Subject: Tethered lookout aircraft for our patrol boats

We are the technical service of a coastal rescue and patrol fleet. Our boats lose sight and radio contact behind headlands. We want an unmanned multirotor that hangs over the boat on a cable, with a pan-and-tilt camera turret and two relay antennas. Our own workshop will build about 40 a year.

It must hover at 200 m for 12 hours. The ground unit exists: 800 V, 20 A, through a 5.2 mm cable with optical fibres that weighs 30 g/m. The aircraft may use 12 kW. Steady wind adds up to 100 N to the cable's weight, and in gusts the cable pulls with up to 300 N in all. Expect rain, salt spray and 3 g deck landings.

Payload is 10 kg, camera turret included. Take-off mass without cable should be 45 kg, because two people lift it. The landing space is 2.3 m square. The turret carries a thermal camera, a zoom camera and a laser rangefinder. It must turn endlessly, tilt from 20° up to 110° down, and move at 60°/s. The relay antennas, 25 x 430 mm and 38 x 660 mm with N connectors, must stand at least 1.7 m apart. Two satellite antennas with 5/8-11 threads need 350 mm between them.

If the cable fails, or any one motor stops, it must come down under control. The ground unit's stop button must stop every rotor, even if the autopilot hangs. Crews must be able to change a damaged rotor arm on board in half an hour with hand tools.

Parts and labour should stay under 45,000 euros, without cameras and ground unit. We have machining, sheet metal, welding, printing, painting and electronics assembly, and regular suppliers for castings, mouldings, extrusions, composites, rubber, spinning and heat treatment.

## Design

**What the rotors must lift**

The aircraft comes out at an estimated 52.1 kg with a 6.8 kg turret. The rest of the payload adds 3.2 kg and 200 m of cable adds 6 kg, so the rotors hold up 61.3 kg, or 601 N. Steady wind makes that 701 N and a gust 842 N. The gust pull reaches the skids, and a 3 g landing puts 55.3 x 9.81 x 3 / 4 = 407 N on each leg.

**Eight rotors in four places**

Four 1.1 m propellers would fit the landing space and need the least power, but a quadcopter that loses a motor falls. Eight separate rotors in a ring within 2.3 m can measure about 650 mm. They sweep 2.7 m², but they need eight arms and leave only some 30 mm between discs, so the antennas would have to stand outside them.

I stack the rotors in pairs: eight 1,000 mm propellers on four arms, 770 mm from the centre, with the planes of a pair 360 mm apart. They sweep 3.1 m² in plan and leave 89 mm between neighbouring discs. Propellers of 890 mm would leave 199 mm, but steady wind would then take 12.6 kW, more than the cable brings.

Calm hover takes 601 / 8 = 75 N a rotor. At an estimated 0.071 N m per newton that is 5.3 N m, against the motor's rated 6.4. Steady wind takes 6.2 N m, and a gust 7.5 against a peak of 8.4. If one motor stops, its partner and the opposite pair give 100 N each and the other two pairs 200 N each. No rotor then passes 100 N, or 7.1 N m, which is over the rated torque but under the peak.

The motors drive directly. A stator of 92 x 33 mm sits on a turned base, and two 6001 bearings carry a hardened stainless shaft. Two 4 mm dowels take the propeller's torque, so it doesn't rely on the nut's grip.

**Arms that unplug**

Each arm is a 40 x 1.5 mm tube. A pod's 270 N acts 426 mm outside the inner socket: 270 x 426 / 1,683 mm³ = 68 MPa. A 30 mm tube would see 126 MPa, which it could bear, but it has only 40 % of the stiffness, and its 27 mm bore won't admit the 29 mm power plug that reaches into the tube's end.

The plug mates as the socket is bolted to the fuselage. Four M5 screws and one push change an arm with its pod, motors and speed controllers. A foam bung in the tube keeps the pod's rain out of the fuselage.

**Aluminium and the price**

Carbon laminate for plates and tubes would save an estimated 3 kg. It would also need bonded inserts wherever the side panels and arm roots take screws in their edges, and the price aim speaks against that. I use 6061-T6, tapped directly, and mill the thick pieces down to thin skins and ribs. The aircraft stays too heavy. Carbon alone wouldn't bring it to 45 kg either.

**800 V in, 50 V to the rotors**

Motors run straight from 800 V would need a second conversion for the reserve battery. Four 3 kW converters feed a common 50 V bus instead, where ordinary 80 A speed controllers and the battery meet. At 97.5 % efficiency their full 12 kW would take 12.3 kW from the cable, so their limit is set to 12 x 0.975 = 11.7 kW of output. They then draw 12,000 / 800 = 15 A.

They lose 300 W, which two finned sinks pass to the air. A foam baffle sends it through the sinks. At 135 m³/h, half the two fans' free flow, the air warms by about 7 K. That air brings salt, so silicone caps filled with sealant cover the converters' 800 V terminals, the inlet filter has sealed plugs, and the 50 V busbars and terminals are lacquered once they are wired.

Ideal hover power is 5.3 kW. With rotors at 70 % and drives at 85 % it becomes about 8.9 kW, steady wind makes it 11.2 kW, and a gust about 14.8 kW. The battery covers the rest: the load pulls the bus down to the battery's voltage, about 46 V, where the converters' limit of 234 A brings only 10.8 kW. A gust uses about eight tenths of what the controllers may draw, 8 x 50 A at about 46 V.

**When the cable or the autopilot fails**

Two six-cell packs in series hold 2 x 22.2 x 22 = 977 Wh. A descent from 200 m in two minutes uses about 300 Wh in calm air and 11.2 x 2 / 60 = 0.373 kWh in steady wind. Lithium cells must also keep a fifth, 195 Wh, so the autopilot lands as soon as gusts have drained the packs to 570 Wh. Since the battery would keep the rotors turning after the ground unit is off, the stop button also calls a separate radio receiver. Its contact opens the battery's latching contactor without the autopilot.

**A camera ball between the legs**

The turret hangs on four rubber mounts below the fuselage, where it looks out under the rotors, past four thin legs. Endless pan rules out a wound cable, so a slip ring carries supply and Ethernet. Geared drives would bring play into a long zoom picture; both axes have direct torque motors.

The yoke's arms are long for the sake of the view at 20° up. If they were 55 mm shorter, the yoke's arch would hide most of the thermal lens. As it is, the picture's upper edge passes the yoke about 136 mm above the tilt axis, and the arch begins at 140 mm. The price is ground clearance: the ball hangs 120 mm above the deck.

To reach 60°/s in 0.1 s, the 4.8 kg that pans needs about 0.37 N m and the 3 kg ball 0.18 N m, before seal drag. The motors are rated 1.4 and 0.42 N m. There are no brakes. A brass weight balances the ball, so it doesn't drop when the power goes. Toes on the struts catch the turret if a mount tears.

**Cable pull and hard landings**

The turret occupies the centre, so the cable hangs on a bridle from the middles of both skids. Its cords run so flat that a gust's 300 N pulls each skid with about 300 N: 300 x 455 / 4 / 614 mm³ = 56 MPa in the 25 x 1.5 mm tube. The cable runs on to its connector in a slack loop, which keeps the pull off the contacts. The price is that the bridle crosses the view straight down.

In a landing, 407 N acts 69 mm out from the fuselage wall. The leg bracket hooks under the bottom plate, and its two M6 screws sit low, 14 mm below the flange's top edge. They see 407 x 69 / 14 = 2.0 kN together.

**Antennas in the gaps**

Two booms carry the relay antennas out between the discs, 1.91 m apart. The thick one clears the nearest disc by about 104 mm. The booms part at a coupler, and each antenna lead unplugs at the root. The satellite antennas stand 400 mm apart on posts that lift them higher than the battery box.

**Forty aircraft a year**

No mould pays at this number, except an extrusion die for the heat sinks. Flat metal plates are laser-cut. The tub, converter case and battery cover are folded from 1 mm 5052; tub and cover screw into clinch nuts in the deck plates. Brackets, sockets and pod frames are milled, and many inside corners have 6.5 mm radii for a 12 mm cutter. Shafts, motor bases and washers are turned, and plain tubes are sawn from stock. Pod covers, yoke shells and the ball are sintered in PA12, which gives scoops and window collars without tools. The turret cap is spun. Paint, anodising and stainless screws answer the salt, and the skid tees' spring pins are stainless too, as oil alone would soon wash off.

Stators, magnet rings, torque motors, propellers, controllers, converters, bearings, cameras, batteries and connectors are bought.

**Building and repairing it**

Avionics go on the bottom plate first, then the walls, then the converter box and tub from below, then the brackets and top plate. Arms and turret are built on the bench and brought in complete, the arms before the legs and the turret after them; skids and booms follow, and the propellers come last. The battery tray lifts off and opens the avionics bay. The battery fuse and contactor lie in the closed tub and are workshop jobs.

**Check against the brief**

Lifting, battery reserve and motor loss hold up the release: all three need your answers, and the last two a test stand. The sums for landing and price are open too.

- Landing space: met, 2.09 m square over the discs against 2.3 m.
- Mass: missed, an estimated 52.1 kg with the turret and 55.3 kg with the whole payload against 45, so two people shouldn't lift it. Four have to, at the arm tubes, 55.3 / 4 = 13.8 kg each: can your boats spare them? Their hands are then between the propellers, so the ground unit must be off and the battery unplugged first.
- Payload of 10 kg: rotor torque suffices in calm air, 5.3 of the rated 6.4 N m, but isn't shown for steady wind until the test stand has run; to be tested in flight.
- 200 m for 12 hours on 12 kW: missed on gusty days, else to be tested. If the rotors reach 70 %, calm air leaves 11.7 - 8.9 = 2.8 kW and steady strong wind 11.7 - 11.2 = 0.5 kW. Steady wind thus lies close under the converters' limit, and its 6.2 N m a motor close under the rated 6.4. Both rest on estimates, so a rotor pair must first prove them on a test stand. Gusts take 14.8 - 10.8 = 4.0 kW from the packs. The 977 - 570 = 407 Wh above the landing limit cover about 6 minutes of them, after which the aircraft has to come down for fresh packs: can your watches bear that break? If not, it needs a charger on board that refills them between gusts, which isn't in the model yet.
- Gusts: within peak torque, with about a fifth of the power in hand; to be tested.
- Supply: met, 15 A of 20 A and 11.7 / 0.975 = 12 kW at the converters' set limit.
- Turret: the tilt travel is there, with stops nearly 3° beyond each end, and at 20° up the thermal lens looks out under the yoke's arch. Towards the arms the lower propellers still cross that view, and straight down the bridle does, so the picture in both places is to be tested, and your crews must say whether it serves them. Pan is endless; speed to be tested.
- Antenna spacing: met, 1.91 m against 1.7 m and 400 mm against 350 mm.
- Cable failure and motor failure: energy suffices up to steady wind if the test stand confirms the 11.2 kW, but torque after a motor loss isn't shown yet. A motor lost in a full gust leaves too little thrust to hold height, so the autopilot starts down at once and the ground unit must slacken the cable: can yours do that on the autopilot's call? The wind on the cable stays, so five rotors must still give 701 / 6 = 117 N each, which takes 8.3 N m of the peak 8.4. The test stand must show that the motors reach this and bear it for two minutes; control to be tested.
- Stop button: independent of the autopilot; to be tested.
- 3 g landing: to be tested, above all the nylon skid tees. If one skid touches first, each of its legs takes 55.3 x 9.81 x 3 / 2 = 814 N and its bracket's screws 4.0 kN; legs, brackets and tees must be worked out for that before release.
- Rain and salt: to be tested, since the converter box breathes outside air and relies on its caps, sealed plugs and lacquer.
- Arm change in half an hour: to be tested.
- Price: not costed, so the 45,000 euros aren't shown; parts and labour must be added up before release. Aluminium instead of carbon, printed shells and standard controllers serve it.
- Forty a year: the processes suit it.

Pod vibration near the blades' passing frequency at high speed also wants measuring, and so does the ball's sideways swing on the long yoke arms.

design.py (build123d, millimetres) builds the pieces and their assembly, and ends with product, the parts list, where each made piece names the folder of its shop programs. Its other words: bodies: what moves as one, the first standing still; joins: how the copies of a body hold; joints: a tree, each at 0 in the pose drawn; cables: drawn only; order: each copy with the way it comes from, and how far; show: about six seconds of the product at work; carries: the load of its use; yearly: how many are made in a year; spec: the ratings, loads, sizes and flows of such a product; drives: what moves each axis; tools: tool points with their payload; balances: it walks, flies, swims or balances. Part 1 of 5:

FILE: design.py
"""Tethered coaxial octocopter, 45 kg class, with two antenna booms and a pan-and-tilt sensor turret."""

import functools
import math

from build123d import *

# Every screw without a lock nut goes in with medium threadlocker, which isn't drawn
# The seams and slots of deck, battery cover, turret cap and ball get a bead of peelable sealant, which isn't drawn
# Nor are the sealant that fills the caps on the 800 V terminals, and the lacquer on the wired busbars and 50 V terminals

# ---------------------------------------------------------------- heights and main axes
GRIP_DROP, GRIP_L = 113, 190  # the tether's grip hangs under the skids
HOVER = GRIP_DROP + GRIP_L  # the skids' height over the ground
SKID_Z = HOVER + 21
BALL_Z = HOVER + 241  # where the pan and tilt axes cross
FLOOR_Z = HOVER + 786  # underside of the bottom plate
ARM_Z = HOVER + 842
MOTOR_R = 770
PROP_Z = 95  # a propeller's middle over its motor's foot
PAN = -5
PROP_ANGLES = (-30, 48, 10, -27, -26, -86, 21, 17)  # upper and lower: rear right, rear left, front left, front right
ANTICLOCKWISE = (0, 3, 4, 7)  # the rotors that turn so, seen from above
TILT_RANGE = (-20, 110)

# ---------------------------------------------------------------- threads and screws
PITCH = {2.5: 0.45, 3: 0.5, 4: 0.7, 5: 0.8, 6: 1, 8: 1.25, 10: 1.5}
CLEAR = {2.5: 2.9, 3: 3.4, 4: 4.5, 5: 5.5, 6: 6.6, 8: 9}
CAP_HEAD = {3: (5.5, 2.5), 4: (7, 3), 5: (8.5, 4), 6: (10, 5), 8: (13, 6)}  # ISO 4762: diameter, key
BUTTON_HEAD = {3: (5.7, 1.65, 2), 4: (7.6, 2.2, 2.5), 5: (9.5, 2.75, 3)}  # ISO 7380: diameter, height, key
LOCK_NUT = {3: (5.5, 2.4, 4), 4: (7, 3.2, 5), 5: (8, 4.7, 6.2), 6: (10, 5.2, 7), 10: (16, 8.4, 11.4)}  # ISO 10511: flats, hexagon, height
CLINCH_HOLE = 5.4  # self-clinching nut M4
SINK = 2.24  # ISO 10642: head over thread diameter
BEARING_PRESS, SHAFT_PRESS = 0.02, 0.01  # an N7 seat under the outer ring's size; an m5 seat over the bore's
DOWEL_PRESS = 0.03  # undersize reamer

# ---------------------------------------------------------------- upper tier
PLATE_T = 3
WALL = 165  # centre to a side panel's face
WALL_HALF = 124
WALL_H = 96
PANEL_T, PANEL_SKIN, PANEL_RIM = 10, 1.8, 9
PANEL_LIP, PANEL_BOSS = 3, 5  # away from the screws and the middle the rim is only a lip
PANEL_SCREWS = (-84, -28, 28, 84)
PANEL_GROOVES, GROOVE_L, GROOVE_W, GROOVE_DEPTH = (-27, -9, 9, 27), 216, 3, 0.6
EAVE = 2  # the top plate stands out over the walls
DECK_BLEND = 60  # its edge sweeps from each wall into the stubs
STUB_END = 284
STUB_ROOT = (WALL + WALL_HALF) / math.sqrt(2)
STUB_HALF = (WALL - WALL_HALF) / math.sqrt(2)
ROOT_SCREWS = [(u, v) for u in (208, 277.5) for v in (-22.5, 22.5)]
ROOT_SEAM = 5  # an upright seam behind each stub's end
ROOT_WALL, ROOT_BOSS, ROOT_BOSS_H, ROOT_RELIEF = 2.5, 4.5, 13, 25  # the inner screws have a boss under each plate, with the bare wall between
TIER_Z = FLOOR_Z + PLATE_T + WALL_H / 2
DECK_Z = FLOOR_Z + 2 * PLATE_T + WALL_H
FEED_R, FEED_D = 140, 30  # grommets through which the arms' leads rise
RISERS = [(-45, -132), (45, -132)]  # grommets for the battery and payload leads

# ---------------------------------------------------------------- on the deck
SHEET_T, BEND_R = 1, 1.5
BOX_W, BOX_L, BOX_H, BOX_FLANGE = 188, 236, 89, 17
SERVICE_HATCH, BATTERY_TRAY = (190, 232), (222, 252)  # the packs' tray lifts off and opens the avionics bay
BOX_SCREWS, BATTERY_TRAY_SCREWS = ([(x, s * y) for x in (-104, 104) for s in (-1, 1)] for y in (80, 114))
BOX_GROMMETS = [(-74, -100), (60, -100)]
BOX_GROMMET_D, GLAND_HOLE, BATTERY_LEAD_D = 25, 12.2, 8  # the leads are 25 mm2, with thin-wall insulation for 200 C
PACK_W, PACK_L, PACK_H, PACK_Y = 90, 190, 80, 19  # six-cell lithium pack, 22 Ah
PAD_T, PAD_SQUEEZED = 6, 4.4
STRAP_W, STRAP_T, STRAP_YS = 20, 1.2, (-30, 55)
DECK_LEADS = [(-40, -97), (56, -97)]
COAX_X = 134
GNSS_X, GNSS_POST_H = 200, 108
SURVEY_THREAD = (15.875, 2.309)  # 5/8-11 UNC, the survey antenna's standard
N_THREAD = (15.875, 1.058)  # 5/8-24 UNEF, the N connector's standard
STUB_ANTENNA = (136, -118)

# ---------------------------------------------------------------- avionics
TRAY_W, TRAY_MOUNT = 104, 42
MOUNT_D = MOUNT_H = 15  # rubber mount, M4
AUTOPILOT = (76, 44, 30)
GNSS_RECEIVER, GNSS_RECEIVER_AT = (64, 40, 18), (0, -86)
FIBRE_SWITCH, FIBRE_SWITCH_AT = (90, 56, 26), (106, 0)
RADIO, RADIO_AT = (100, 64, 30), (-106, 0)
STOP_RECEIVER, STOP_RECEIVER_AT = (36, 26, 14), (140, -64)
EAR, EAR_T = 6, 3  # a cased unit's screws stand this far beyond its ends
BOARD_T, STANDOFF_H = 1.6, 12
POWER_BOARD, POWER_BOARD_Y = (152, 84), 108
POWER_BOARD_HOLES = [(x, y) for x in (-72, 0, 72) for y in (-38, 38)]
DRIVE_BOARD = (76, 42)
DRIVE_BOARD_HOLES = [(x, y) for x in (-34, 34) for y in (-17, 17)]
POWER_PLUGS = {"bus": (-67, 29), "battery": (-68, -23), "payload": (-58, -35), "encoder": (-44, -36), "switch": (-33, -36), "fan 1": (-22, -36), "fan 2": (-11, -36),
               "radio": (10, -36), "contactor": (22, -36), "stop": (35, -36), "autopilot": (54, -36)}
DRIVE_PLUGS = {"in": (-19, 15), "out": (-19, -15), "motor": (33, 0), "encoder": (16, -17), "gyro": (16, 17)}

# ---------------------------------------------------------------- tub and converter box
TUB, TUB_HALF, TUB_H = 155, 80, 83
TUB_SLANT = (TUB + TUB_HALF) / math.sqrt(2)
TUB_FLANGE, TUB_FLANGE_W = 18, 76
TUB_SCREWS = [(TUB_SLANT + 11, v) for v in (-26, 26)]
TUB_Z = FLOOR_Z - TUB_H
PAYLOAD_GLAND = (42, 30)  # along and up the tub's front wall
TUB_LEADS = (-22, 50)  # two more glands at that height: x on the front wall, y on the left one
BOOM_LEAD_D = 16  # grommets to the booms
HATCH = (146, 60)  # opening from the converters to the busbars
TUB_WELL, LID_WELL = (176, 160), (176, 240)  # openings that leave no metal under the busbars' live screws
CASE_W, CASE_H = 274, 96
CASE_Z = TUB_Z - CASE_H
POST_AT, POST_H = 97, CASE_H - 2 * SHEET_T
VENT_W, VENT_H, VENT_Z, VENT_BAR = 124, 36, 27, 6
VENT_SLOT, VENT_PITCH = 4.5, 6
FAN_W, FAN_T, FAN_PITCH, FAN_Z, FAN_YS = 80, 32, 71.5, 48, (-8, 78)
TETHER_D, TETHER_GLAND = 5.2, (-88, 66)
SINK_L, SINK_W, SINK_H, SINK_Y = 176, 112, 42, 60
SINK_BASE, SINK_RIB, SINK_BOSS, SINK_FIN, SINK_FINS = 3, 8, 14, 1.2, 9
SINK_EDGE = (SINK_W - SINK_RIB) / 2
SINK_FEET = [(x, y) for x in (-60, 60) for y in (-SINK_EDGE, SINK_EDGE)]
MODULE_L, MODULE_H, MODULE_X = 84, 22, 44  # 3 kW converter
MODULE_SCREWS = [(x, y) for x in (-34, 34) for y in (-SINK_EDGE, SINK_EDGE)]
MODULE_PLUS, MODULE_MINUS, MODULE_INLET, MODULE_EARTH = (-20, -44), (-6, -44), (0, 34), (20, 43)
FILTER, FILTER_AT = (36, 26, 26), (114, -76)
EARTH_STUD, TOOTHED_T = (86, -122), 0.6  # its toothed washer bites a bare pad; the seats of posts, sinks, lid and tub are masked bare too
BUS_T, BAR_L, BAR_W, BAR_T, BAR_Y = 8, 176, 16, 5, 68
BAR_TERMINALS = (-64, -50, -38, -24, -8, 8, 24, 38, 50, 64)
BAR_SCREW = 80
LUG_T = 1.5
LUG_SIZES = {2.5: (9, 4, 16), 4: (9, 4.8, 16), 16: (10, 9, 24), 25: (13, 10, 28)}  # by mm2: palm's width, barrel, length from the hole
CONTACTOR, CONTACTOR_X = (48, 44, 36), 108
DIODE, DIODE_X = (60, 30, 20), -98
FUSE, FUSE_X = (60, 24, 20), -130
BOOT_D, BOOT_H = 14, 11  # over the main studs of these three
FUSE_BLOCK, FUSE_BLOCK_Y, FUSE_BLOCK_TERMINALS = (150, 32, 20), -96, (-8, 8)  # its tongue lies on the plus bar

# ---------------------------------------------------------------- arms and pods
ARM_D, TUBE_WALL = 40, 1.5
SOCKET_L, SOCKET_T, SOCKET_D, SOCKET_PILOT, PILOT_L = 60, 5, 47, 34, 2.5
SOCKET_W, SOCKET_H = 56, 68
SOCKET_SCREWS = [(x, y) for x in (-20, 20) for y in (-26, 26)]
PINCH_Y, PINCH_ZS, PINCH_SEAT = -27.5, (36, 52), 8
SLIT_W, SLIT_SAW, SLIT_AT = 1.5, 50, (-42, 32)
ARM_PIN_Z = 20
ARM_PLUG_BORE, RECEPTACLE_BORE, RECEPTACLE_SEAT = 29, 30, 7  # the arm's leads mate as its socket is bolted on
ARM_PLUG_BACK, RECEPTACLE_BACK = 8, -26
BUNG_D, BUNG_T, BUNG_SLOT, BUNG_LIFT = 43, 12, (10.4, 20), 2.2  # keeps the pod's rain out of the fuselage
POD_L, POD_W, POD_H = 160, 76, 170
COVER_T, MOTOR_PLATE_T, POD_WEB = 3, 5, 2.5
FRAME_W, FRAME_H = POD_W - 2 * COVER_T, POD_H - 2 * MOTOR_PLATE_T
POD_SCREW_X = 73.5
PLATE_SCREWS = [(x, y) for x in (-POD_SCREW_X, POD_SCREW_X) for y in (-18, 18)]
COVER_SCREW_Z = -22  # the middle pair
COVER_SCREWS = [(x, z) for x in (-POD_SCREW_X, POD_SCREW_X) for z in (-72, COVER_SCREW_Z, 72)]
SCOOP_X, SCOOP_H, SCOOP_DEPTH = (-58, -6), 116, 13
COVER_SKIN, COVER_RIM, COVER_RIB = 1.6, 12, 3  # the covers are pocketed between ribs inside
COVER_PLAY = 0.3  # under each motor's base
POD_END_T, POD_ROOT_T = 2, 3  # the outer end wall, and the one that takes the arm
POD_BOSS, SOCKET_BAR = (10.5, 14), 10  # bosses in the corners, and a square bar behind each pair of the socket's screws
WEB_SPINE, WEB_LEAD_Z, WEB_SLOT = 31, 30, (44, 15)  # the web's windows leave a spine under the speed controllers
ESC = (88, 56, 18)
ARM_L = MOTOR_R - POD_L / 2 - STUB_END - 2 * SOCKET_T

# ---------------------------------------------------------------- rotor motors
MOTOR_D, BASE_H, BASE_FLOOR, MOTOR_PILOT, MOTOR_PCD = 105, 10, 1.5, 32, 42
BASE_RIM, BASE_CORE_R, BASE_LOBE_R, STATOR_SEAT_R = 2, 20, 4.5, 26  # the stator sits on a core with a lobe round each screw
MOTOR_LEAD, MOTOR_LEAD_D, PHASE_D = (-33, 16), 14, 4.8  # the phase leads are 6 mm2
MOTOR_BEARING = (12, 28, 8, 17.1)  # 6001: bore, outside, width, inner ring
SHAFT_SLIP = 0.02  # only the outer rings are pressed; the shaft slides into the inner ones with retaining compound
HUB_D, HUB_TOP, LOW_BEARING_Z = 38, 46, 1
STATOR_D, STATOR_Z, STATOR_H = 92, 15, 33
BELL_BORE, BELL_SEAT, BELL_TOP, BELL_VENT_R, BELL_VENT_D = 102, 62, 70, 35, 22
DOWEL_R = 10.5
PROP_D, PROP_HUB_H, WASHER_T = 1000, 18, 4
PROP_SEAT = PROP_Z - PROP_HUB_H / 2
NUT_Z = PROP_SEAT + PROP_HUB_H + WASHER_T
SHAFT_END = 122
BLADE = [(14, 34, 15, 0), (45, 40, 12, 15), (85, 70, 10, 22), (146, 94, 9, 20), (225, 85, 8, 14), (326, 66, 5.6, 10), (427, 46, 4, 8), (483, 31, 2.8, 7), (PROP_D / 2, 16, 1.7, 6)]  # radius, chord, thickness, pitch angle

# ---------------------------------------------------------------- legs and skids
LEG_D, LEG_SPLAY = 25, 7
HINGE_X, HINGE_Z = 69, -50  # from the bottom plate's lower edge
BRACKET_W, BRACKET_T, BRACKET_H, BRACKET_HEEL, BRACKET_BACK = 42, 14, 23, 8, 2
BRACKET_SCREW_Y, BRACKET_SCREW_Z = 14, 9  # low on the flange, for leverage against a landing
EAR_R, EYE_T, EYE_FLAT, EYE_L, PLUG_L = 15, 16, 17, 28, 40
PLUG_D = LEG_D - 2 * TUBE_WALL - 0.15  # with its bond line
LEG_REACH = (FLOOR_Z + HINGE_Z - SKID_Z) / math.cos(math.radians(LEG_SPLAY))
TEE_D, TEE_L, TEE_H, TEE_SEAT, TEE_PINCH = 33, 48, 48, 17, (-23, 42)
TEE_PIN_Z = 26  # a cross pin backs up the clamp against the tether's pull
TEE_LEAN = math.degrees(math.asin(math.sin(math.radians(LEG_SPLAY)) / math.sqrt(2)))
LEG_L = LEG_REACH - EYE_L - TEE_SEAT
SKID_L, SLEEVE_D, SLEEVE_L, END_PAD_L = 620, 42, 130, 42
SLEEVE_TIES = (36, 226, 497)  # along the front left skid
CLAMP_D, CLAMP_H, CLAMP_FORK, CLAMP_BOLT, CLAMP_PINCH, CLAMP_EARS = 35, 24, 18, 32, -21.5, 16
TONGUE_T = 6
FRAME_CLAMP_Z, BRACE_Z = HOVER + 440, HOVER + 86
BRACE_END_L, BRACE_END_FLAT = 19, 12.5

# ---------------------------------------------------------------- booms
BOOM_Z = -13  # from the bottom plate's lower edge
INNER_D, OUTER_D = 35, 32
BOOM_SOCKET, BOOM_SEAT, BOOM_BOLT = 115, 45, 98  # from the side panel
BOOM_PLAY, BOOM_BOND = 0.2, 0.3  # room for a drawn tube's scatter: in the slit sockets, which their screws close, and in the bonded ones
BOOM_LUG_W, BOOM_LUG_H, BOOM_PINCH, BOOM_SLIT_AT = 16, 6, (106, 9.5), (82, 24)
KEY_WAY_R = 6  # grooves beside the lug, along which the bracket's screws go in
COUPLER_X, COUPLER_L, COUPLER_D, COUPLER_COLLAR = 575, 130, 39, 45
COUPLER_SEAT, COUPLER_WEB, COUPLER_BOLT, COUPLER_FLATS = 30, 2, 62, 42
COUPLER_SLIT_AT = (39, 50)
BOOM_END, COAX_EXIT, COAX_EXIT_D = 985, 736, 11
COAX_D, COAX_PLUG_X, COAX_ASIDE = 3.5, 140, 5.5  # each boom's lead passes beside the bolts, and unplugs at the root
INNER_L = COUPLER_X + COUPLER_SEAT - WALL - BOOM_SEAT
OUTER_L = BOOM_END - COUPLER_X - COUPLER_SEAT - COUPLER_WEB
TIP_D, TIP_L, TIP_SEAT, TIP_SOCKET, TIP_FLAT = 42, 86, 41, 58, 19
JACK_HOLE, JACK_SCREW, JACK_SEAT, JACK_FLANGE, JACK_TAIL, JACK_THREAD = 13, 13, 38, 2.5, 4, (5, 15)  # two-hole flanged N socket, IEC 61169-16
MAST_X, MAST_BASE_D = 908, 32
MAST_PLATE = (84, 108, 5)
SADDLE_T, SADDLE_SCREW, SADDLE_FOOT, SADDLE_GAP = 18, 24, 9, 5
BOOM_SADDLE, MAST_SADDLE = 32, 43

# ---------------------------------------------------------------- turret; heights from the ball's centre
BALL_R, BALL_HALF, SHELL_T = 121, 88, 3
YOKE_R, YOKE_TOP, YOKE_ARCH, YOKE_GAP, YOKE_T = 124, 188, 140, 1.5, 2.5  # the thermal lens looks out under the arch at 20 degrees up
BRIDGE_T, YOKE_ARM_W, YOKE_ARM_X, YOKE_ARM_T, REBATE = 10, 64, 92, 8, 2
BRIDGE_SCREW_Y, SPINDLE_PCD, SPINDLE_PILOT = 20, 48, 32
YOKE_SCREWS = [(22, 70), (20, -10)]
BASE_Z, BASE_T, BASE_D, MOUNT_R = 190.5, 5, 246, 140
BASE_TOP = BASE_Z + BASE_T
FRAME_Z = BASE_TOP + MOUNT_H  # underside of the payload plate
FRAME_TIP, FRAME_HOLE = 244, 218
STRUT_X, STRUT_SCREWS, STRUT_H = 160, (172, 196, 220), 29
TOE_L, TOE_GAP = 14, 3  # each strut's toe catches the turret if a rubber mount tears
EAR_W, FORK_R = 26, 168  # the base's ears fork round the struts, so that it can't turn off the toes
ENCODER_BOX, ENCODER_BOX_AT = (130, 42, 28), 152
CAP_D, CAP_TOP, CAP_T, CAP_BRIM, CAP_SCREW_R, CAP_CORNER = 208, 285, 1.2, 119, 113.5, 14
CAP_SOCKET = (48, -52)
HOUSING_D, HOUSING_TOP, HOUSING_SCREW_R, LID_SCREW_R = 100, 265, 55.5, 46.25
PAN_SEAL, PAN_SEAL_Z = (70, 90, 10), 190.5
PAN_BEARING, PAN_BEARING_Z = (60, 78, 10, 66.3), 203
PAN_MOTOR, PAN_MOTOR_Z = (85, 13, 24, 63, 51, 2.2), 235.5  # outside, stack, length, gap, bore, rim
PAN_RING_Z, READER_SCREW_R, READER_H = 254, 28, 5.5
SLIP_ROTOR_D, SLIP_ROTOR_Z, SLIP_SCREW_R, SLIP_BUSH_D = 14, 208, 17.5, 20
WAIST_R, WAIST_ZS = 45, (203, 251)  # saves weight
PAN_BOARD_AT, PAN_LEAD_D = 73, 7
HUB_W, HUB_IN = 64, 51
TILT_MOTOR, TILT_MOTOR_Z = (50, 14, 22, 35, 26, 1.6), 56
TILT_BEARING, TILT_BEARING_Z = (20, 32, 7, 23.8), 75  # 6804
TILT_SEAL = (20, 28, 4)
STOP_R, STOP_PIN_D, STOP_SLOT, STOP_DEPTH, TRUNNION_FLAT = 25, 6, 6.6, 4.5, 9.2
BENCH_T, BENCH_SCREWS = 5, [(x, z) for x in (-60, 60) for z in (-25, 25)]
SHELL_SCREW = (78, 16)
SEAM_SCREWS = [(-78, -64), (78, -64), (0, -98), (0, 108)]
THERMAL, THERMAL_WINDOW, THERMAL_GLASS = (-17, 50), 80, 66
LASER, LASER_WINDOW = (51, 37), 32
FINDER, FINDER_WINDOW = (-43, -30), (50, 8)  # diameter; its flat from the centre
ZOOM, ZOOM_WINDOW = (24, -29), (86, 52)
GLASS_Y, GLASS_T = 84, 2
THERMAL_SCREWS, ZOOM_SCREWS = (51, 51), (37, 46)
LASER_EARS, FINDER_EARS, FINDER_X = 19, 26, -52
TILT_BOARD_AT, BENCH_LEAD, BENCH_LEAD_D = (-25, -37), (30, 30), 10
GYRO, GYRO_AT = (22, 20, 10), (30, 60)
CAMERA_SWITCH, CAMERA_SWITCH_AT = (40, 20, 12), (28, -69)
BALL_PLUG_D, BALL_PLUG_L, BALL_PLUG_Y = 11, 36, 92  # it passes the trunnion's bore
CLIP_T, CLIP_SCREW = 1.5, 20
TRIM_D, TRIM_T, TRIM_SEAT, TRIM_ANGLE = 60, 14, 110, -27  # this weight brings the ball's centre of mass onto the tilt axis


# ================================================================ helpers
UP = (Align.CENTER, Align.CENTER, Align.MIN)
DOWN = (Align.CENTER, Align.CENTER, Align.MAX)


def facing(point, way):
    """A place whose z points along way."""
    return Plane(point, z_dir=way).location


def on_top(points, z):
    return [Pos(x, y, z) for x, y in points]


def beneath(points, z):
    return [Pos(x, y, z) * Rot(180, 0, 0) for x, y in points]


def polar(r, angle):
    return r * math.cos(math.radians(angle)), r * math.sin(math.radians(angle))


def ring(r, count, start=0):
    return [polar(r, start + 360 * k / count) for k in range(count)]


def corners(w, h, about=(0, 0)):
    return [(about[0] + x * w / 2, about[1] + y * h / 2) for x in (-1, 1) for y in (-1, 1)]


def turned(points, angle):
    c, s = polar(1, angle)
    return [(x * c - y * s, x * s + y * c, *rest) for x, y, *rest in points]


def fourfold(points, start=0):
    return [p for k in range(4) for p in turned(points, start + 90 * k)]


def ears(size, at=(0, 0), angle=0):
    """Where a cased unit's two screws stand."""
    return [(at[0] + x, at[1] + y) for x, y in ring(size[0] / 2 + EAR, 2, angle)]


def outline(points):
    """A polygon face; a third number rounds that corner."""
    runs = []
    for before, p, after in zip(points[-1:] + points[:-1], points, points[1:] + points[:1]):
        here = Vector(*p[:2])
        if len(p) < 3:
            runs.append([here])
            continue
        a, b = ((Vector(*q[:2]) - here).normalized() for q in (before, after))
        half = math.radians(a.get_angle(b)) / 2
        middle = (a + b).normalized() * (p[2] / math.sin(half) - p[2])
        runs.append([here + a * (p[2] / math.tan(half)), here + middle, here + b * (p[2] / math.tan(half))])
    edges = []
    for run, following in zip(runs, runs[1:] + runs[:1]):
        if len(run) == 3:
            edges.append(Edge.make_three_point_arc(*run))
        if (following[0] - run[-1]).length > 1e-6:
            edges.append(Edge.make_line(run[-1], following[0]))
    face = Face(Wire(edges))
    return face if face.normal_at().Z > 0 else -face


def lathe(profile, mode=Mode.ADD):
    """Revolves (radius, z) about z."""
    revolve(Plane.XZ * outline(profile), Axis.Z, mode=mode)


def drilled(places, d, depth):
    with Locations(*places):
        Cylinder(d / 2, depth, align=DOWN, mode=Mode.SUBTRACT)


def tapped(places, m, depth):
    """Blind tapped holes: the drill runs three pitches deeper than the thread."""
    core, floor = (m - PITCH[m]) / 2, depth + 3 * PITCH[m]
    hole = Solid.revolve(Plane.XZ * outline([(0, 0), (m / 2, 0), (m / 2, -depth), (core, -depth), (core, -floor), (0, -floor - 0.36 * core)]), 360, Axis.Z)
    with Locations(*places):
        add(hole, mode=Mode.SUBTRACT)


def countersunk(places, m, depth):
    drilled(places, CLEAR[m], depth)
    with Locations(*places):
        Cone(m / 2, SINK * m / 2, (SINK - 1) * m / 2, align=DOWN, mode=Mode.SUBTRACT)


def pierced(points, d):
    """Round holes in the open sketch."""
    with Locations(*points):
        Circle(d / 2, mode=Mode.SUBTRACT)


def bent_wall(angle, out, width, height, flange=0, flange_w=0, wings=0):
    """A wall folded up from a sheet floor, out from its middle; wings close the corners, a flange turns outward at the top."""
    t, r, bend = SHEET_T, BEND_R, SHEET_T + BEND_R
    side = Plane.XZ.rotated((0, 0, angle))
    with BuildPart() as wall:
        extrude(side * outline([(out - bend, 0), (out, 0, bend), (out, height), (out - t, height), (out - t, t, r), (out - bend, t)]), width / 2, both=True)
        if wings:
            with Locations(Rot(0, 0, angle) * Pos(out - t / 2, 0, bend + 1)):
                Box(t, width + 2 * wings, height - bend - 1, align=UP)
        if flange:
            root = height - bend - t
            with Locations(Rot(0, 0, angle) * Pos(out - t / 2, 0, root)):
                Box(t, flange_w + 4, bend + t, align=UP, mode=Mode.SUBTRACT)  # with a relief at each end
            extrude(side * outline([(out, root), (out, height - t, r), (out + flange, height - t), (out + flange, height), (out - t, height, bend), (out - t, root)]), flange_w / 2, both=True)
    return wall.part


def tube(d, wall, length, holes=()):
    """Stock tube along z, with cross holes (z, diameter, depth) from +y."""
    with BuildPart() as part:
        Cylinder(d / 2, length, align=UP)
        Cylinder(d / 2 - wall, length, align=UP, mode=Mode.SUBTRACT)
        for z, hole_d, depth in holes:
            drilled([facing((0, d / 2, z), (0, 1, 0))], hole_d, depth)
    return part.part


# ================================================================ fuselage
DECK_SCREWS = fourfold([(WALL - PANEL_T / 2, y) for y in PANEL_SCREWS]) + fourfold(ROOT_SCREWS, 45)
FEEDS = ring(FEED_R, 4, 45)
UNIT_SCREWS = ears(GNSS_RECEIVER, GNSS_RECEIVER_AT) + ears(FIBRE_SWITCH, FIBRE_SWITCH_AT, 90) + ears(RADIO, RADIO_AT, 90) + ears(STOP_RECEIVER, STOP_RECEIVER_AT, 90)
POWER_BOARD_POSTS = [(x, y + POWER_BOARD_Y) for x, y in POWER_BOARD_HOLES]
TRAY_MOUNTS = corners(2 * TRAY_MOUNT, 2 * TRAY_MOUNT)
POSTS = corners(2 * POST_AT, 2 * POST_AT)


def star(grow, *blend):
    """The upper tier's plan: a square with a stub at each corner."""
    half = STUB_HALF + grow
    root = (WALL + grow) * math.sqrt(2) - half
    return fourfold([(root, -half, *blend), (STUB_END + grow, -half, 2), (STUB_END + grow, half, 2), (root, half, *blend)], 45)


def make_bottom_plate():
    with BuildPart() as part:
        with BuildSketch():
            add(outline(star(0)))
            pierced(DECK_SCREWS + TRAY_MOUNTS, CLEAR[4])
            pierced(FEEDS + RISERS, FEED_D)
            pierced(fourfold(TUB_SCREWS, 45), CLINCH_HOLE)
            pierced(UNIT_SCREWS + POWER_BOARD_POSTS, 3)  # tapped M3
            pierced([(0, 0)], 70)  # saves weight
            with Locations(RADIO_AT, FIBRE_SWITCH_AT):
                RectangleRounded(40, 72, 10, mode=Mode.SUBTRACT)  # saves weight
            with Locations((0, POWER_BOARD_Y)):
                RectangleRounded(110, 48, 10, mode=Mode.SUBTRACT)  # saves weight
        extrude(amount=PLATE_T)
    return part.part


def make_top_plate():
    with BuildPart() as part:
        with BuildSketch():
            add(outline(star(EAVE, DECK_BLEND)))
            with PolarLocations(0, 2):  # ears for the satellite antennas
                add(outline([(WALL, -46), (GNSS_X + 17, -14, 10), (GNSS_X + 17, 14, 10), (WALL, 46)]))
            pierced(DECK_SCREWS, CLEAR[4])
            pierced(BOX_SCREWS + BATTERY_TRAY_SCREWS, CLINCH_HOLE)
            pierced(ring(GNSS_X, 2), CLEAR[8])
            pierced(ring(COAX_X, 2), GLAND_HOLE)
            RectangleRounded(*SERVICE_HATCH, 10, mode=Mode.SUBTRACT)
            pierced([STUB_ANTENNA], CLEAR[6])
        extrude(amount=PLATE_T)
    return part.part


def make_battery_tray():
    """The packs are strapped to it on the bench."""
    with BuildPart() as part:
        with BuildSketch():
            RectangleRounded(*BATTERY_TRAY, 6)
            pierced(BOX_SCREWS + BATTERY_TRAY_SCREWS, CLEAR[4])
            pierced(DECK_LEADS, FEED_D)
            with Locations(*[(s * (PACK_W + 1.5), y) for s in (-1, 1) for y in STRAP_YS]):
                RectangleRounded(3, STRAP_W + 3, 1, mode=Mode.SUBTRACT)
            with Locations(*corners(PACK_W, PACK_L / 2, (0, PACK_Y))):
                RectangleRounded(60, 68, 10, mode=Mode.SUBTRACT)  # saves weight
        extrude(amount=PLATE_T)
    return part.part


def make_side_panel():
    """x runs along the wall, y up, z outward."""
    w, h, lip, ramp = WALL_HALF - PANEL_LIP, WALL_H / 2 - PANEL_RIM, WALL_H / 2 - PANEL_LIP, PANEL_RIM - PANEL_LIP
    a, b, c = PANEL_SCREWS[2] + PANEL_BOSS, PANEL_SCREWS[3] - PANEL_BOSS, PANEL_SCREWS[3] + PANEL_BOSS
    rim = [(a, h), (a + ramp, lip, 6.5), (b - ramp, lip, 6.5), (b, h), (c, h), (c + ramp, lip, 6.5), (w, lip, 6.5)]
    screw_y, flange_top = (z - PLATE_T - WALL_H / 2 for z in (BRACKET_SCREW_Z, BRACKET_H))
    edge = [(BRACKET_W / 2, flange_top), (BRACKET_W / 2, -h, 6.5), *[(x, -y, *r) for x, y, *r in rim], *rim[::-1], (7, h, 6.5)]
    with BuildPart() as part:
        Box(2 * WALL_HALF - 0.2, WALL_H, PANEL_T, align=DOWN)
        with Locations(*[(x, WALL_H / 2 - 2.5) for x in PANEL_SCREWS]):
            Box(14, 5, EAVE, align=UP)  # lugs under the top plate's edge
        for s in (-1, 1):  # the rib between the pockets takes the leg's and the boom's moment up to the top plate
            pocket = outline([(s * x, *rest) for x, *rest in edge])
            extrude(Pos(0, 0, -PANEL_T) * pocket, PANEL_T - PANEL_SKIN, mode=Mode.SUBTRACT)
        with BuildSketch():
            with Locations(*[(0, y) for y in PANEL_GROOVES]):
                SlotOverall(GROOVE_L, GROOVE_W)
        extrude(amount=-GROOVE_DEPTH, mode=Mode.SUBTRACT)
        drilled(on_top([(x, screw_y) for x in (-BRACKET_SCREW_Y, BRACKET_SCREW_Y)], 0), 6, PANEL_T)  # tapped M6
        drilled([facing((x, s * WALL_H / 2, -PANEL_T / 2), (0, s, 0)) for x in PANEL_SCREWS for s in (-1, 1)], 4, PANEL_RIM)  # tapped M4
    return part.part


def make_arm_root(seams=True):
    """x runs along the arm from the socket's face."""
    root, back, half = STUB_ROOT - STUB_END, PANEL_T / math.sqrt(2), STUB_HALF
    arm = ARM_Z - TIER_Z
    inside, boss_x, boss_y = half - ROOT_WALL, ROOT_SCREWS[1][0] - STUB_END + ROOT_BOSS, ROOT_SCREWS[1][1] - ROOT_BOSS
    side = [(root - back, boss_y), (root - back, half - back), (root, half), (0, half, 2)]
    room = [(-9, 17, 8.5), (-18, 17), (-18, inside, 8.5), (boss_x, inside, 8.5), (boss_x, boss_y)]
    flip = lambda points: [(x, -y, *r) for x, y, *r in points[::-1]]
    with BuildPart() as part:
        extrude(outline(side + flip(side) + flip(room) + room), WALL_H / 2, both=True)
        with BuildSketch(Plane.YZ.offset(root - back)):
            RectangleRounded(2 * inside, WALL_H - 2 * ROOT_BOSS_H, 6.5)
        extrude(amount=ROOT_RELIEF, mode=Mode.SUBTRACT)
        drilled([facing((0, 0, arm), (1, 0, 0))], SOCKET_PILOT + 0.1, RECEPTACLE_SEAT)
        drilled([facing((0, 0, arm), (1, 0, 0))], RECEPTACLE_BORE, 20)
        if seams:
            with Locations(*[(-ROOT_SEAM, s * half) for s in (-1, 1)]):
                Box(SLIT_W, 2 * GROOVE_DEPTH, WALL_H, mode=Mode.SUBTRACT)
        tapped([facing((0, y, arm + z), (1, 0, 0)) for y, z in SOCKET_SCREWS], 5, 11)
        screws = [(u - STUB_END, v) for u, v in ROOT_SCREWS]
        tapped(on_top(screws, WALL_H / 2) + beneath(screws, -WALL_H / 2), 4, 8.5)
    return part.part


TUB_GLANDS = [facing((x, -TUB, PAYLOAD_GLAND[1]), (0, -1, 0)) for x in (PAYLOAD_GLAND[0], TUB_LEADS[0])] + [facing((-TUB, TUB_LEADS[1], PAYLOAD_GLAND[1]), (-1, 0, 0))]
BOOM_LEADS = [facing((s * TUB, 0, TUB_H + BOOM_Z), (s, 0, 0)) for s in (-1, 1)]


def make_tub():
    bend = SHEET_T + BEND_R
    half = (TUB_SLANT - bend) * math.sqrt(2) - (TUB - bend)
    slant = (TUB - bend - half) * math.sqrt(2)
    with BuildPart() as part:
        with BuildSketch():
            add(outline(fourfold([(TUB - bend, -half), (TUB - bend, half)])))
            RectangleRounded(*TUB_WELL, 8, rotation=45, mode=Mode.SUBTRACT)
            pierced(turned(POSTS, 45), CLEAR[5])
        extrude(amount=SHEET_T)
        for k in range(4):
            add(bent_wall(90 * k, TUB, 2 * half - 1, TUB_H, wings=0.9))
            add(bent_wall(45 + 90 * k, TUB_SLANT, slant - 1, TUB_H, TUB_FLANGE, TUB_FLANGE_W, wings=0.9))
        drilled(on_top(fourfold(TUB_SCREWS, 45), TUB_H), CLEAR[4], SHEET_T)
        drilled(BOOM_LEADS, BOOM_LEAD_D, SHEET_T)
        drilled(TUB_GLANDS, GLAND_HOLE, SHEET_T)
    return part.part


FAN_SCREWS = [p for y in FAN_YS for p in corners(FAN_PITCH, FAN_PITCH, (y, FAN_Z))]
SINK_SCREWS = [(x, y + s * SINK_Y) for s in (-1, 1) for x, y in SINK_FEET]


def make_converter_case():
    """Air comes in at -x and leaves through the fans at +x."""
    floor = CASE_W - 2 * (SHEET_T + BEND_R)
    with BuildPart() as part:
        with BuildSketch():
            Rectangle(floor, floor)
            pierced(POSTS + [EARTH_STUD], CLEAR[5])
            pierced(SINK_SCREWS, CLEAR[4])
            pierced(ears(FILTER, FILTER_AT, 90), CLEAR[3])
        extrude(amount=SHEET_T)
        for k in range(4):
            add(bent_wall(90 * k, CASE_W / 2, floor - 1, CASE_H - SHEET_T, wings=1.7))
        with BuildSketch(Plane.YZ.offset(-CASE_W / 2)):
            with Locations(*[(s * (VENT_W + VENT_BAR) / 2, VENT_Z) for s in (-1, 1)]):
                RectangleRounded(VENT_W, VENT_H, 2)
        extrude(amount=SHEET_T, mode=Mode.SUBTRACT)
        with BuildSketch(Plane.YZ.offset(CASE_W / 2)):
            for y in FAN_YS:
                for k in range(-4, 4):
                    with Locations((y, FAN_Z + 9 * k + 4.5)):
                        SlotOverall(2 * round(math.sqrt(38**2 - (9 * k + 4.5) ** 2)), 7)
            with Locations(*FAN_SCREWS):
                Circle(CLEAR[4] / 2)
            with Locations(TETHER_GLAND):
                Circle(GLAND_HOLE / 2)
        extrude(amount=-SHEET_T, mode=Mode.SUBTRACT)
    return part.part


def make_converter_lid():
    with BuildPart() as part:
        with BuildSketch():
            RectangleRounded(CASE_W, CASE_W, 2)
            RectangleRounded(*LID_WELL, 40, mode=Mode.SUBTRACT)
            pierced(POSTS, CLEAR[5])
        extrude(amount=SHEET_T)
    return part.part


def make_vent_screen():
    with BuildPart() as part:
        with BuildSketch():
            RectangleRounded(2 * VENT_W + VENT_BAR + 10, VENT_H + 10, 2)
            with GridLocations(VENT_W + VENT_BAR, 0, 2, 1):
                with GridLocations(VENT_PITCH, 0, VENT_W // VENT_PITCH, 1):
                    Rectangle(VENT_SLOT, VENT_H - 2, mode=Mode.SUBTRACT)
        extrude(amount=SHEET_T)
    return part.part


def make_air_baffle():
    """Foam across the case, which the posts squeeze against the sinks: all air must pass the fins. y is up from the floor."""
    with BuildPart() as part:
        with BuildSketch():
            RectangleRounded(CASE_W - 2 * SHEET_T, POST_H, 2, align=(Align.CENTER, Align.MIN))
            with GridLocations(2 * SINK_Y, 0, 2, 1):
                Rectangle(SINK_W - SINK_RIB, 2 * (SINK_H - SINK_BASE), mode=Mode.SUBTRACT)
        extrude(amount=PAD_T)
    return part.part


POST_PROFILE = [(0, 0), (4.5, 0), (5, 0.5), (5, POST_H - 0.5), (4.5, POST_H), (0, POST_H)]


def make_converter_post():
    with BuildPart() as part:
        lathe(POST_PROFILE)
        tapped(on_top([(0, 0)], POST_H) + beneath([(0, 0)], 0), 5, 14)
    return part.part


def sink_section():
    """Fins hang from the base between two ribs, on which the sink stands."""
    inner, under = SINK_W / 2 - SINK_RIB, SINK_H - SINK_BASE
    pitch = (2 * inner + SINK_FIN) / (SINK_FINS + 1)
    fins = [(-inner - SINK_FIN / 2 + pitch * (k + 1) + s * SINK_FIN / 2, z) for k in range(SINK_FINS) for s, z in ((-1, under), (-1, 6), (1, 6), (1, under))]
    o, web = SINK_W / 2, SINK_W / 2 - 2.5
    rib = [(inner, under), (inner, SINK_H - SINK_BOSS), (web, SINK_H - SINK_BOSS), (web, SINK_BOSS), (inner, SINK_BOSS), (inner, 0), (o, 0), (o, SINK_H)]
    return fins + rib + [(-y, z) for y, z in rib[::-1]]


def make_heat_sink():
    with BuildPart() as part:
        extrude(Plane.YZ * outline(sink_section()), SINK_L / 2, both=True)
        tapped(beneath(SINK_FEET, 0), 4, 10)
        tapped(on_top([(x + s * MODULE_X, y) for s in (-1, 1) for x, y in MODULE_SCREWS], SINK_H), 3, 10)
    return part.part


BAR_SCREWS = corners(2 * BAR_SCREW, 2 * BAR_Y)
SWITCH_SCREWS = ears(CONTACTOR, (CONTACTOR_X, 0), 90) + ears(DIODE, (DIODE_X, 0), 90) + ears(FUSE, (FUSE_X, 0), 90) + ears(FUSE_BLOCK, (0, FUSE_BLOCK_Y))


def make_bus_plate():
    """Insulating carrier of the busbars, the fuse block and the battery's switchgear."""
    edge, waist, lobe = POST_AT + 8, BAR_Y + BAR_W / 2 + 4, FUSE_BLOCK[0] / 2 - 5
    half = [(edge, -edge), (146, -44), (146, 44), (edge, edge), (lobe, edge), (lobe, waist), (-lobe, waist), (-lobe, edge)]
    with BuildPart() as part:
        with BuildSketch():
            add(outline([(x * s, y * s, 8) for s in (1, -1) for x, y in half]))
            RectangleRounded(*HATCH, 8, mode=Mode.SUBTRACT)
            with GridLocations(0, 2 * BAR_Y, 1, 2):
                SlotCenterToCenter(2 * BAR_TERMINALS[-1], 8.5, mode=Mode.SUBTRACT)  # clears the terminal screws
            pierced(POSTS, CLEAR[5])
            pierced(BAR_SCREWS + SWITCH_SCREWS, 3)  # tapped M3
        extrude(amount=BUS_T)
    return part.part


def make_busbar():
    with BuildPart() as part:
        with BuildSketch():
            RectangleRounded(BAR_L, BAR_W, 3)
            pierced([(x, 0) for x in BAR_TERMINALS], 5)  # tapped M5
            pierced(ring(BAR_SCREW, 2), CLEAR[3])
        extrude(amount=BAR_T)
    return part.part


def make_avionics_tray():
    with BuildPart() as part:
        with BuildSketch():
            RectangleRounded(TRAY_W, TRAY_W, 10)
            pierced(TRAY_MOUNTS, CLEAR[4])
            pierced(ears(AUTOPILOT), 3)  # tapped M3
            with GridLocations(0, 70, 1, 2):
                SlotOverall(56, 18, mode=Mode.SUBTRACT)
        extrude(amount=PLATE_T)
    return part.part


def board(size, holes):
    with BuildPart() as part:
        with BuildSketch():
            Rectangle(*size)
            pierced(holes, 3.2)
        extrude(amount=BOARD_T)
    return part.part


def make_power_board():
    return board(POWER_BOARD, POWER_BOARD_HOLES)


def make_drive_board():
    return board(DRIVE_BOARD, DRIVE_BOARD_HOLES)


def make_battery_cover():
    """Drawn as it is folded, open side up; it is turned over about y onto the deck."""
    w, l = (size - 2 * (SHEET_T + BEND_R) for size in (BOX_W, BOX_L))
    with BuildPart() as part:
        with BuildSketch():
            Rectangle(w, l)
            pierced([(-x, y) for x, y in BOX_GROMMETS], BOX_GROMMET_D)
        extrude(amount=SHEET_T)
        for k in range(2):
            add(bent_wall(180 * k, BOX_W / 2, l - 1, BOX_H, BOX_FLANGE, l - 24, wings=1.7))
            add(bent_wall(90 + 180 * k, BOX_L / 2, w - 1, BOX_H, wings=1.7))
        drilled(on_top(BOX_SCREWS, BOX_H), CLEAR[4], SHEET_T)
    return part.part


def make_battery_pad():
    """Foam under the packs, squeezed by their straps."""
    with BuildPart() as part:
        with BuildSketch():
            RectangleRounded(2 * PACK_W - 4, PACK_L - 10, 6)
        extrude(amount=PAD_T)
    return part.part


GNSS_POST_PROFILE = [(0, 0), (12, 0), (12.5, 0.5), (12.5, GNSS_POST_H - 0.5), (12, GNSS_POST_H), (6.2, GNSS_POST_H), (6.2, GNSS_POST_H + 5), (SURVEY_THREAD[0] / 2, GNSS_POST_H + 5),
                     (SURVEY_THREAD[0] / 2, GNSS_POST_H + 16.5), (6.4, GNSS_POST_H + 18), (0, GNSS_POST_H + 18)]


def make_antenna_post():
    with BuildPart() as part:
        lathe(GNSS_POST_PROFILE)
        tapped(beneath([(0, 0)], 0), 8, 20)
    return part.part


# ================================================================ arms, pods and motors
def make_arm_socket():
    """z runs along the tube from the flange's seat, y up."""
    r, lug = SOCKET_D / 2, 10
    with BuildPart() as part:
        with BuildSketch():
            RectangleRounded(SOCKET_W, SOCKET_H, 6)
            pierced(SOCKET_SCREWS, CLEAR[5])
        extrude(amount=SOCKET_T)
        with BuildSketch() as collar:
            Circle(r)
            Rectangle(2 * lug, SOCKET_H / 2, align=(Align.CENTER, Align.MAX))
            fillet(collar.vertices().filter_by_position(Axis.Y, -r, -1), 6.5)
        extrude(amount=SOCKET_L)
        Cylinder(SOCKET_PILOT / 2, PILOT_L, align=DOWN)
        drilled([Pos(0, 0, SOCKET_L)], ARM_D + 0.05, SOCKET_L - SOCKET_T)
        drilled([Pos(0, 0, SOCKET_T)], ARM_PLUG_BORE, SOCKET_T + PILOT_L)
        with BuildSketch(Plane.YZ):  # the slitting saw's path
            with Locations((SLIT_AT[0], SLIT_AT[1] + SOCKET_L / 2)):
                SlotCenterToCenter(SOCKET_L, SLIT_SAW, rotation=90)
        extrude(amount=SLIT_W / 2, both=True, mode=Mode.SUBTRACT)
        pinch = lambda x: [facing((x, PINCH_Y, z), (1, 0, 0)) for z in PINCH_ZS]
        drilled(pinch(r), 7.5, r - PINCH_SEAT)
        drilled(pinch(PINCH_SEAT), CLEAR[4], PINCH_SEAT)
        drilled(pinch(0), 4, r)  # tapped M4
        drilled([facing((0, r, ARM_PIN_Z), (0, 1, 0))], 4, 6)  # tapped M4 for the screw that keeps the pod from twisting
    return part.part


ARM_HOLES = (ARM_PIN_Z - SOCKET_T, ARM_L - ARM_PIN_Z + SOCKET_T)


def make_arm_tube():
    return tube(ARM_D, TUBE_WALL, ARM_L, [(z, 4.1, 5) for z in ARM_HOLES])


def make_arm_bung():
    """Closed-cell foam, squeezed into the tube round the six leads."""
    with BuildPart() as part:
        with BuildSketch():
            Circle(BUNG_D / 2)
            with Locations((0, BUNG_LIFT)):
                RectangleRounded(*BUNG_SLOT, 2.4, mode=Mode.SUBTRACT)
        extrude(amount=BUNG_T)
    return part.part

def make_pod_frame():
    """Two end walls and a web that carries the speed controllers."""
    x, root, z = POD_L / 2 - POD_END_T, POD_ROOT_T - POD_L / 2, FRAME_H / 2
    boss, under, bar = POD_L / 2 - POD_BOSS[0], z - POD_BOSS[1], POD_L / 2 - SOCKET_BAR
    near, far = (SOCKET_SCREWS[-1][1] + s * SOCKET_BAR / 2 for s in (-1, 1))
    rib = [(x, COVER_SCREW_Z + 3.5, 6.5), (bar, COVER_SCREW_Z + 3.5), (bar, COVER_SCREW_Z - 3.5), (x, COVER_SCREW_Z - 3.5, 6.5)]
    bay = [(-bar, COVER_SCREW_Z + 3.5), (root, COVER_SCREW_Z + 3.5, 6.5), (root, near, 6.5), (-bar, near)]
    room = [(boss, z), (boss, under), (x, under, 6.5), *rib, (x, -under, 6.5), (boss, -under), (boss, -z), (-boss, -z), (-boss, -under), (root, -under, 6.5), (root, -far, 6.5), (-bar, -far),
            *bay, (-bar, far), (root, far, 6.5), (root, under, 6.5), (-boss, under), (-boss, z)]
    with BuildPart() as part:
        Box(POD_L, FRAME_W, FRAME_H)
        for s in (-1, 1):
            extrude(Plane.XZ.offset(s * POD_WEB / 2) * outline(room), s * FRAME_W, mode=Mode.SUBTRACT)
        with BuildSketch(Plane.XZ):  # ways for the leads and the lamp
            add(outline([(-WEB_SPINE, -WEB_LEAD_Z, 6.5), (-bar, -WEB_LEAD_Z, 6.5), *bay, (-bar, WEB_LEAD_Z, 6.5), (-WEB_SPINE, WEB_LEAD_Z, 6.5)]))
            add(outline([(x, under, 6.5), *rib, (x, -under, 6.5), (WEB_SPINE, -under, 6.5), (WEB_SPINE, under, 6.5)]))
            with GridLocations(0, 2 * under, 1, 2):
                SlotOverall(*WEB_SLOT)  # saves weight
            with Locations(*ears(ESC, angle=90)):
                Circle(CLEAR[3] / 2)
        extrude(amount=POD_WEB, both=True, mode=Mode.SUBTRACT)
        drilled([facing((-POD_L / 2, 0, 0), (-1, 0, 0))], SOCKET_PILOT + 0.1, 10)
        drilled([facing((-POD_L / 2, y, h), (-1, 0, 0)) for y, h in SOCKET_SCREWS], 5, 10)  # tapped M5
        drilled([facing((POD_L / 2, 0, 0), (1, 0, 0))], 12.5, POD_END_T)  # for the lamp
        tapped(on_top(PLATE_SCREWS, z) + beneath(PLATE_SCREWS, -z), 4, 10)
        tapped([facing((u, s * FRAME_W / 2, h), (0, s, 0)) for u, h in COVER_SCREWS for s in (-1, 1)], 3, 8.5)
    return part.part


MOTOR_SCREWS = ring(MOTOR_PCD / 2, 4, 45)


def make_motor_plate():
    with BuildPart() as part:
        with BuildSketch():
            Rectangle(POD_L, FRAME_W)
            pierced([(0, 0)], MOTOR_PILOT + 0.2)
            pierced(MOTOR_SCREWS + PLATE_SCREWS, CLEAR[4])
            pierced([MOTOR_LEAD], MOTOR_LEAD_D)
        extrude(amount=MOTOR_PLATE_T)
    return part.part


def make_pod_cover():
    """z points outward; a ramp leads cooling air to slots in the scoop's end wall."""
    (start, end), low = SCOOP_X, COVER_T - SCOOP_DEPTH
    cell_l, cell_h = (POD_L - 2 * COVER_RIM + COVER_RIB) / 3, (FRAME_H + COVER_RIB) / 3
    with BuildPart() as part:
        Box(POD_L, POD_H - 2 * COVER_PLAY, COVER_T, align=UP)
        chamfer(part.edges().group_by(Axis.Z)[-1], 0.8)
        with BuildSketch():
            with GridLocations(cell_l, cell_h, 3, 3):
                RectangleRounded(cell_l - COVER_RIB, cell_h - COVER_RIB, 3)
            with Locations(((start + end) / 2, 0)):
                Rectangle(end - start + 2 * COVER_RIB, SCOOP_H + 2 * COVER_RIB, mode=Mode.SUBTRACT)
        extrude(amount=COVER_T - COVER_SKIN, mode=Mode.SUBTRACT)
        extrude(Plane.XZ * outline([(start, 0.5), (start, 0), (end, low - 2.2), (end + 2, low - 2.2), (end + 2, 0.5)]), SCOOP_H / 2 + 2, both=True)
        extrude(Plane.XZ * outline([(start, COVER_T), (end, low), (end, COVER_T)]), SCOOP_H / 2, both=True, mode=Mode.SUBTRACT)
        with Locations((end + 1, 0, low / 2)):
            with GridLocations(0, 22, 1, 5):
                Box(2, 17, 6, mode=Mode.SUBTRACT)
        countersunk(on_top(COVER_SCREWS, COVER_T), 3, COVER_T)
    return part.part


SEAT_R, LOW_SEAT, HIGH_SEAT = (MOTOR_BEARING[1] - BEARING_PRESS) / 2, LOW_BEARING_Z + MOTOR_BEARING[2], HUB_TOP - MOTOR_BEARING[2]
BASE_PROFILE = [(SEAT_R + 0.5, -2), (MOTOR_PILOT / 2 - 0.5, -2), (MOTOR_PILOT / 2, -1.5), (MOTOR_PILOT / 2, 0), (MOTOR_D / 2 - 1, 0), (MOTOR_D / 2, 1), (MOTOR_D / 2, BASE_H), (STATOR_SEAT_R, BASE_H), (STATOR_SEAT_R, STATOR_Z),
                (HUB_D / 2 - 0.02, STATOR_Z), (HUB_D / 2 - 0.02, HUB_TOP - 0.5), (HUB_D / 2 - 0.52, HUB_TOP), (SEAT_R + 0.5, HUB_TOP), (SEAT_R, HUB_TOP - 0.5), (SEAT_R, HIGH_SEAT), (12.5, HIGH_SEAT),
                (12.5, LOW_SEAT), (SEAT_R, LOW_SEAT), (SEAT_R, -1.5)]


def make_motor_base():
    with BuildSketch() as core:
        Circle(BASE_CORE_R)
        with Locations(*MOTOR_SCREWS):
            Circle(BASE_LOBE_R)
        fillet([v for v in core.vertices() if abs(math.hypot(v.X, v.Y) - BASE_CORE_R) < 0.01 and abs(v.Y) > 1], 6.5)
    with BuildPart() as part:
        lathe(BASE_PROFILE)
        with BuildSketch(Plane.XY.offset(STATOR_Z)):
            Circle(MOTOR_D / 2 - BASE_RIM)
            add(core.sketch, mode=Mode.SUBTRACT)
        extrude(amount=BASE_FLOOR - STATOR_Z, mode=Mode.SUBTRACT)
        drilled(on_top([MOTOR_LEAD], BASE_H), MOTOR_LEAD_D, BASE_H)
        drilled(on_top(ring(41, 2, 90), BASE_H), 14, BASE_H)  # cooling air
        tapped(beneath(MOTOR_SCREWS, 0), 4, 11)
    return part.part


MAGNET_TOP = STATOR_Z + STATOR_H + 2
BELL_PROFILE = [(BELL_BORE / 2 + 0.4, BASE_H + 1), (MOTOR_D / 2, BASE_H + 1), (MOTOR_D / 2, 58, 5), (20, BELL_TOP), (6.4, BELL_TOP), (6, BELL_TOP - 0.4), (6, BELL_SEAT + 0.5), (6.5, BELL_SEAT), (32, BELL_SEAT),
                (BELL_BORE / 2 - 0.8, 55.5), (BELL_BORE / 2 - 0.8, MAGNET_TOP), (BELL_BORE / 2, MAGNET_TOP), (BELL_BORE / 2, BASE_H + 1.4)]
DOWELS = ring(DOWEL_R, 2, 90)


def make_motor_bell():
    with BuildPart() as part:
        lathe(BELL_PROFILE)
        drilled(on_top(ring(BELL_VENT_R, 6), BELL_TOP), BELL_VENT_D, 20)
        drilled(on_top(DOWELS, BELL_TOP), 4.1, BELL_TOP - BELL_SEAT)
    return part.part


def shaft_profile(stock=0):
    """With stock on the radius of the faces that are ground. A DIN 471 groove below, M10 at the top."""
    seat, bell, adapter = (MOTOR_BEARING[0] - SHAFT_SLIP) / 2 + stock, 6.02 + stock, 5.98 + stock
    return [(0, -3), (5.5, -3), (seat, -2.5), (seat, LOW_BEARING_Z - 1.1), (5.75, LOW_BEARING_Z - 1.1), (5.75, LOW_BEARING_Z), (seat, LOW_BEARING_Z), (seat, HUB_TOP), (8, HUB_TOP), (8, BELL_SEAT),
            (bell, BELL_SEAT), (bell, BELL_TOP - 1), (adapter, BELL_TOP - 0.5), (adapter, PROP_SEAT - 2.5), (5.48, PROP_SEAT - 2), (5, PROP_SEAT - 2), (5, SHAFT_END - 1), (4, SHAFT_END), (0, SHAFT_END)]


def make_motor_shaft():
    with BuildPart() as part:
        lathe(shaft_profile())
    return part.part


def bush(bore, d, length, edge=0.5):
    r, o = bore / 2, d / 2
    return [(r + edge, 0), (o - edge, 0), (o, edge), (o, length - edge), (o - edge, length), (r + edge, length), (r, length - edge), (r, edge)]


ADAPTER_PROFILE = bush(12, 30, PROP_SEAT - BELL_TOP)
WASHER_PROFILE = bush(10.2, 34, WASHER_T)


def make_prop_adapter():
    with BuildPart() as part:
        lathe(ADAPTER_PROFILE)
        drilled(beneath(DOWELS, 0), 4 - DOWEL_PRESS, PROP_SEAT - BELL_TOP)
    return part.part


def make_prop_washer():
    with BuildPart() as part:
        lathe(WASHER_PROFILE)
    return part.part


# ================================================================ legs and skids
def bracket_fork():
    """What both brackets share below: the ears round the leg's bolt."""
    return [(HINGE_X + EAR_R, HINGE_Z - EAR_R, EAR_R), (HINGE_X - EAR_R, HINGE_Z - EAR_R, EAR_R)]


def bracket_holes():
    with Locations((HINGE_X, 0, HINGE_Z + LEG_D / 2 + 0.5)):
        Box(6 * EAR_R, EYE_T + 0.2, 3 * EAR_R, align=DOWN, mode=Mode.SUBTRACT)
    drilled([facing((HINGE_X, BRACKET_W / 2, HINGE_Z), (0, 1, 0))], 6.1, BRACKET_W)
    drilled([facing((BRACKET_T, y, BRACKET_SCREW_Z), (1, 0, 0)) for y in (-BRACKET_SCREW_Y, BRACKET_SCREW_Y)], CLEAR[6], BRACKET_T)


HOOK = [(-BRACKET_HEEL, 0), (0, 0), (0, BRACKET_H), (BRACKET_T - 6, BRACKET_H), (BRACKET_T, BRACKET_H - 6), (BRACKET_T, BRACKET_BACK)]  # under the bottom plate and up the side panel


def make_leg_bracket():
    with BuildPart() as part:
        side = HOOK + [(30, BRACKET_BACK, 20), (HINGE_X + EAR_R, -16, 8), *bracket_fork(), (HINGE_X - EAR_R, -28, 10), (-BRACKET_HEEL, -14)]
        extrude(Plane.XZ * outline(side), BRACKET_W / 2, both=True)
        with BuildSketch(Plane.XZ):
            with Locations((42, -14)):
                SlotCenterToCenter(36, 13, rotation=-15)  # saves weight
        extrude(amount=BRACKET_W / 2, both=True, mode=Mode.SUBTRACT)
        bracket_holes()
    return part.part
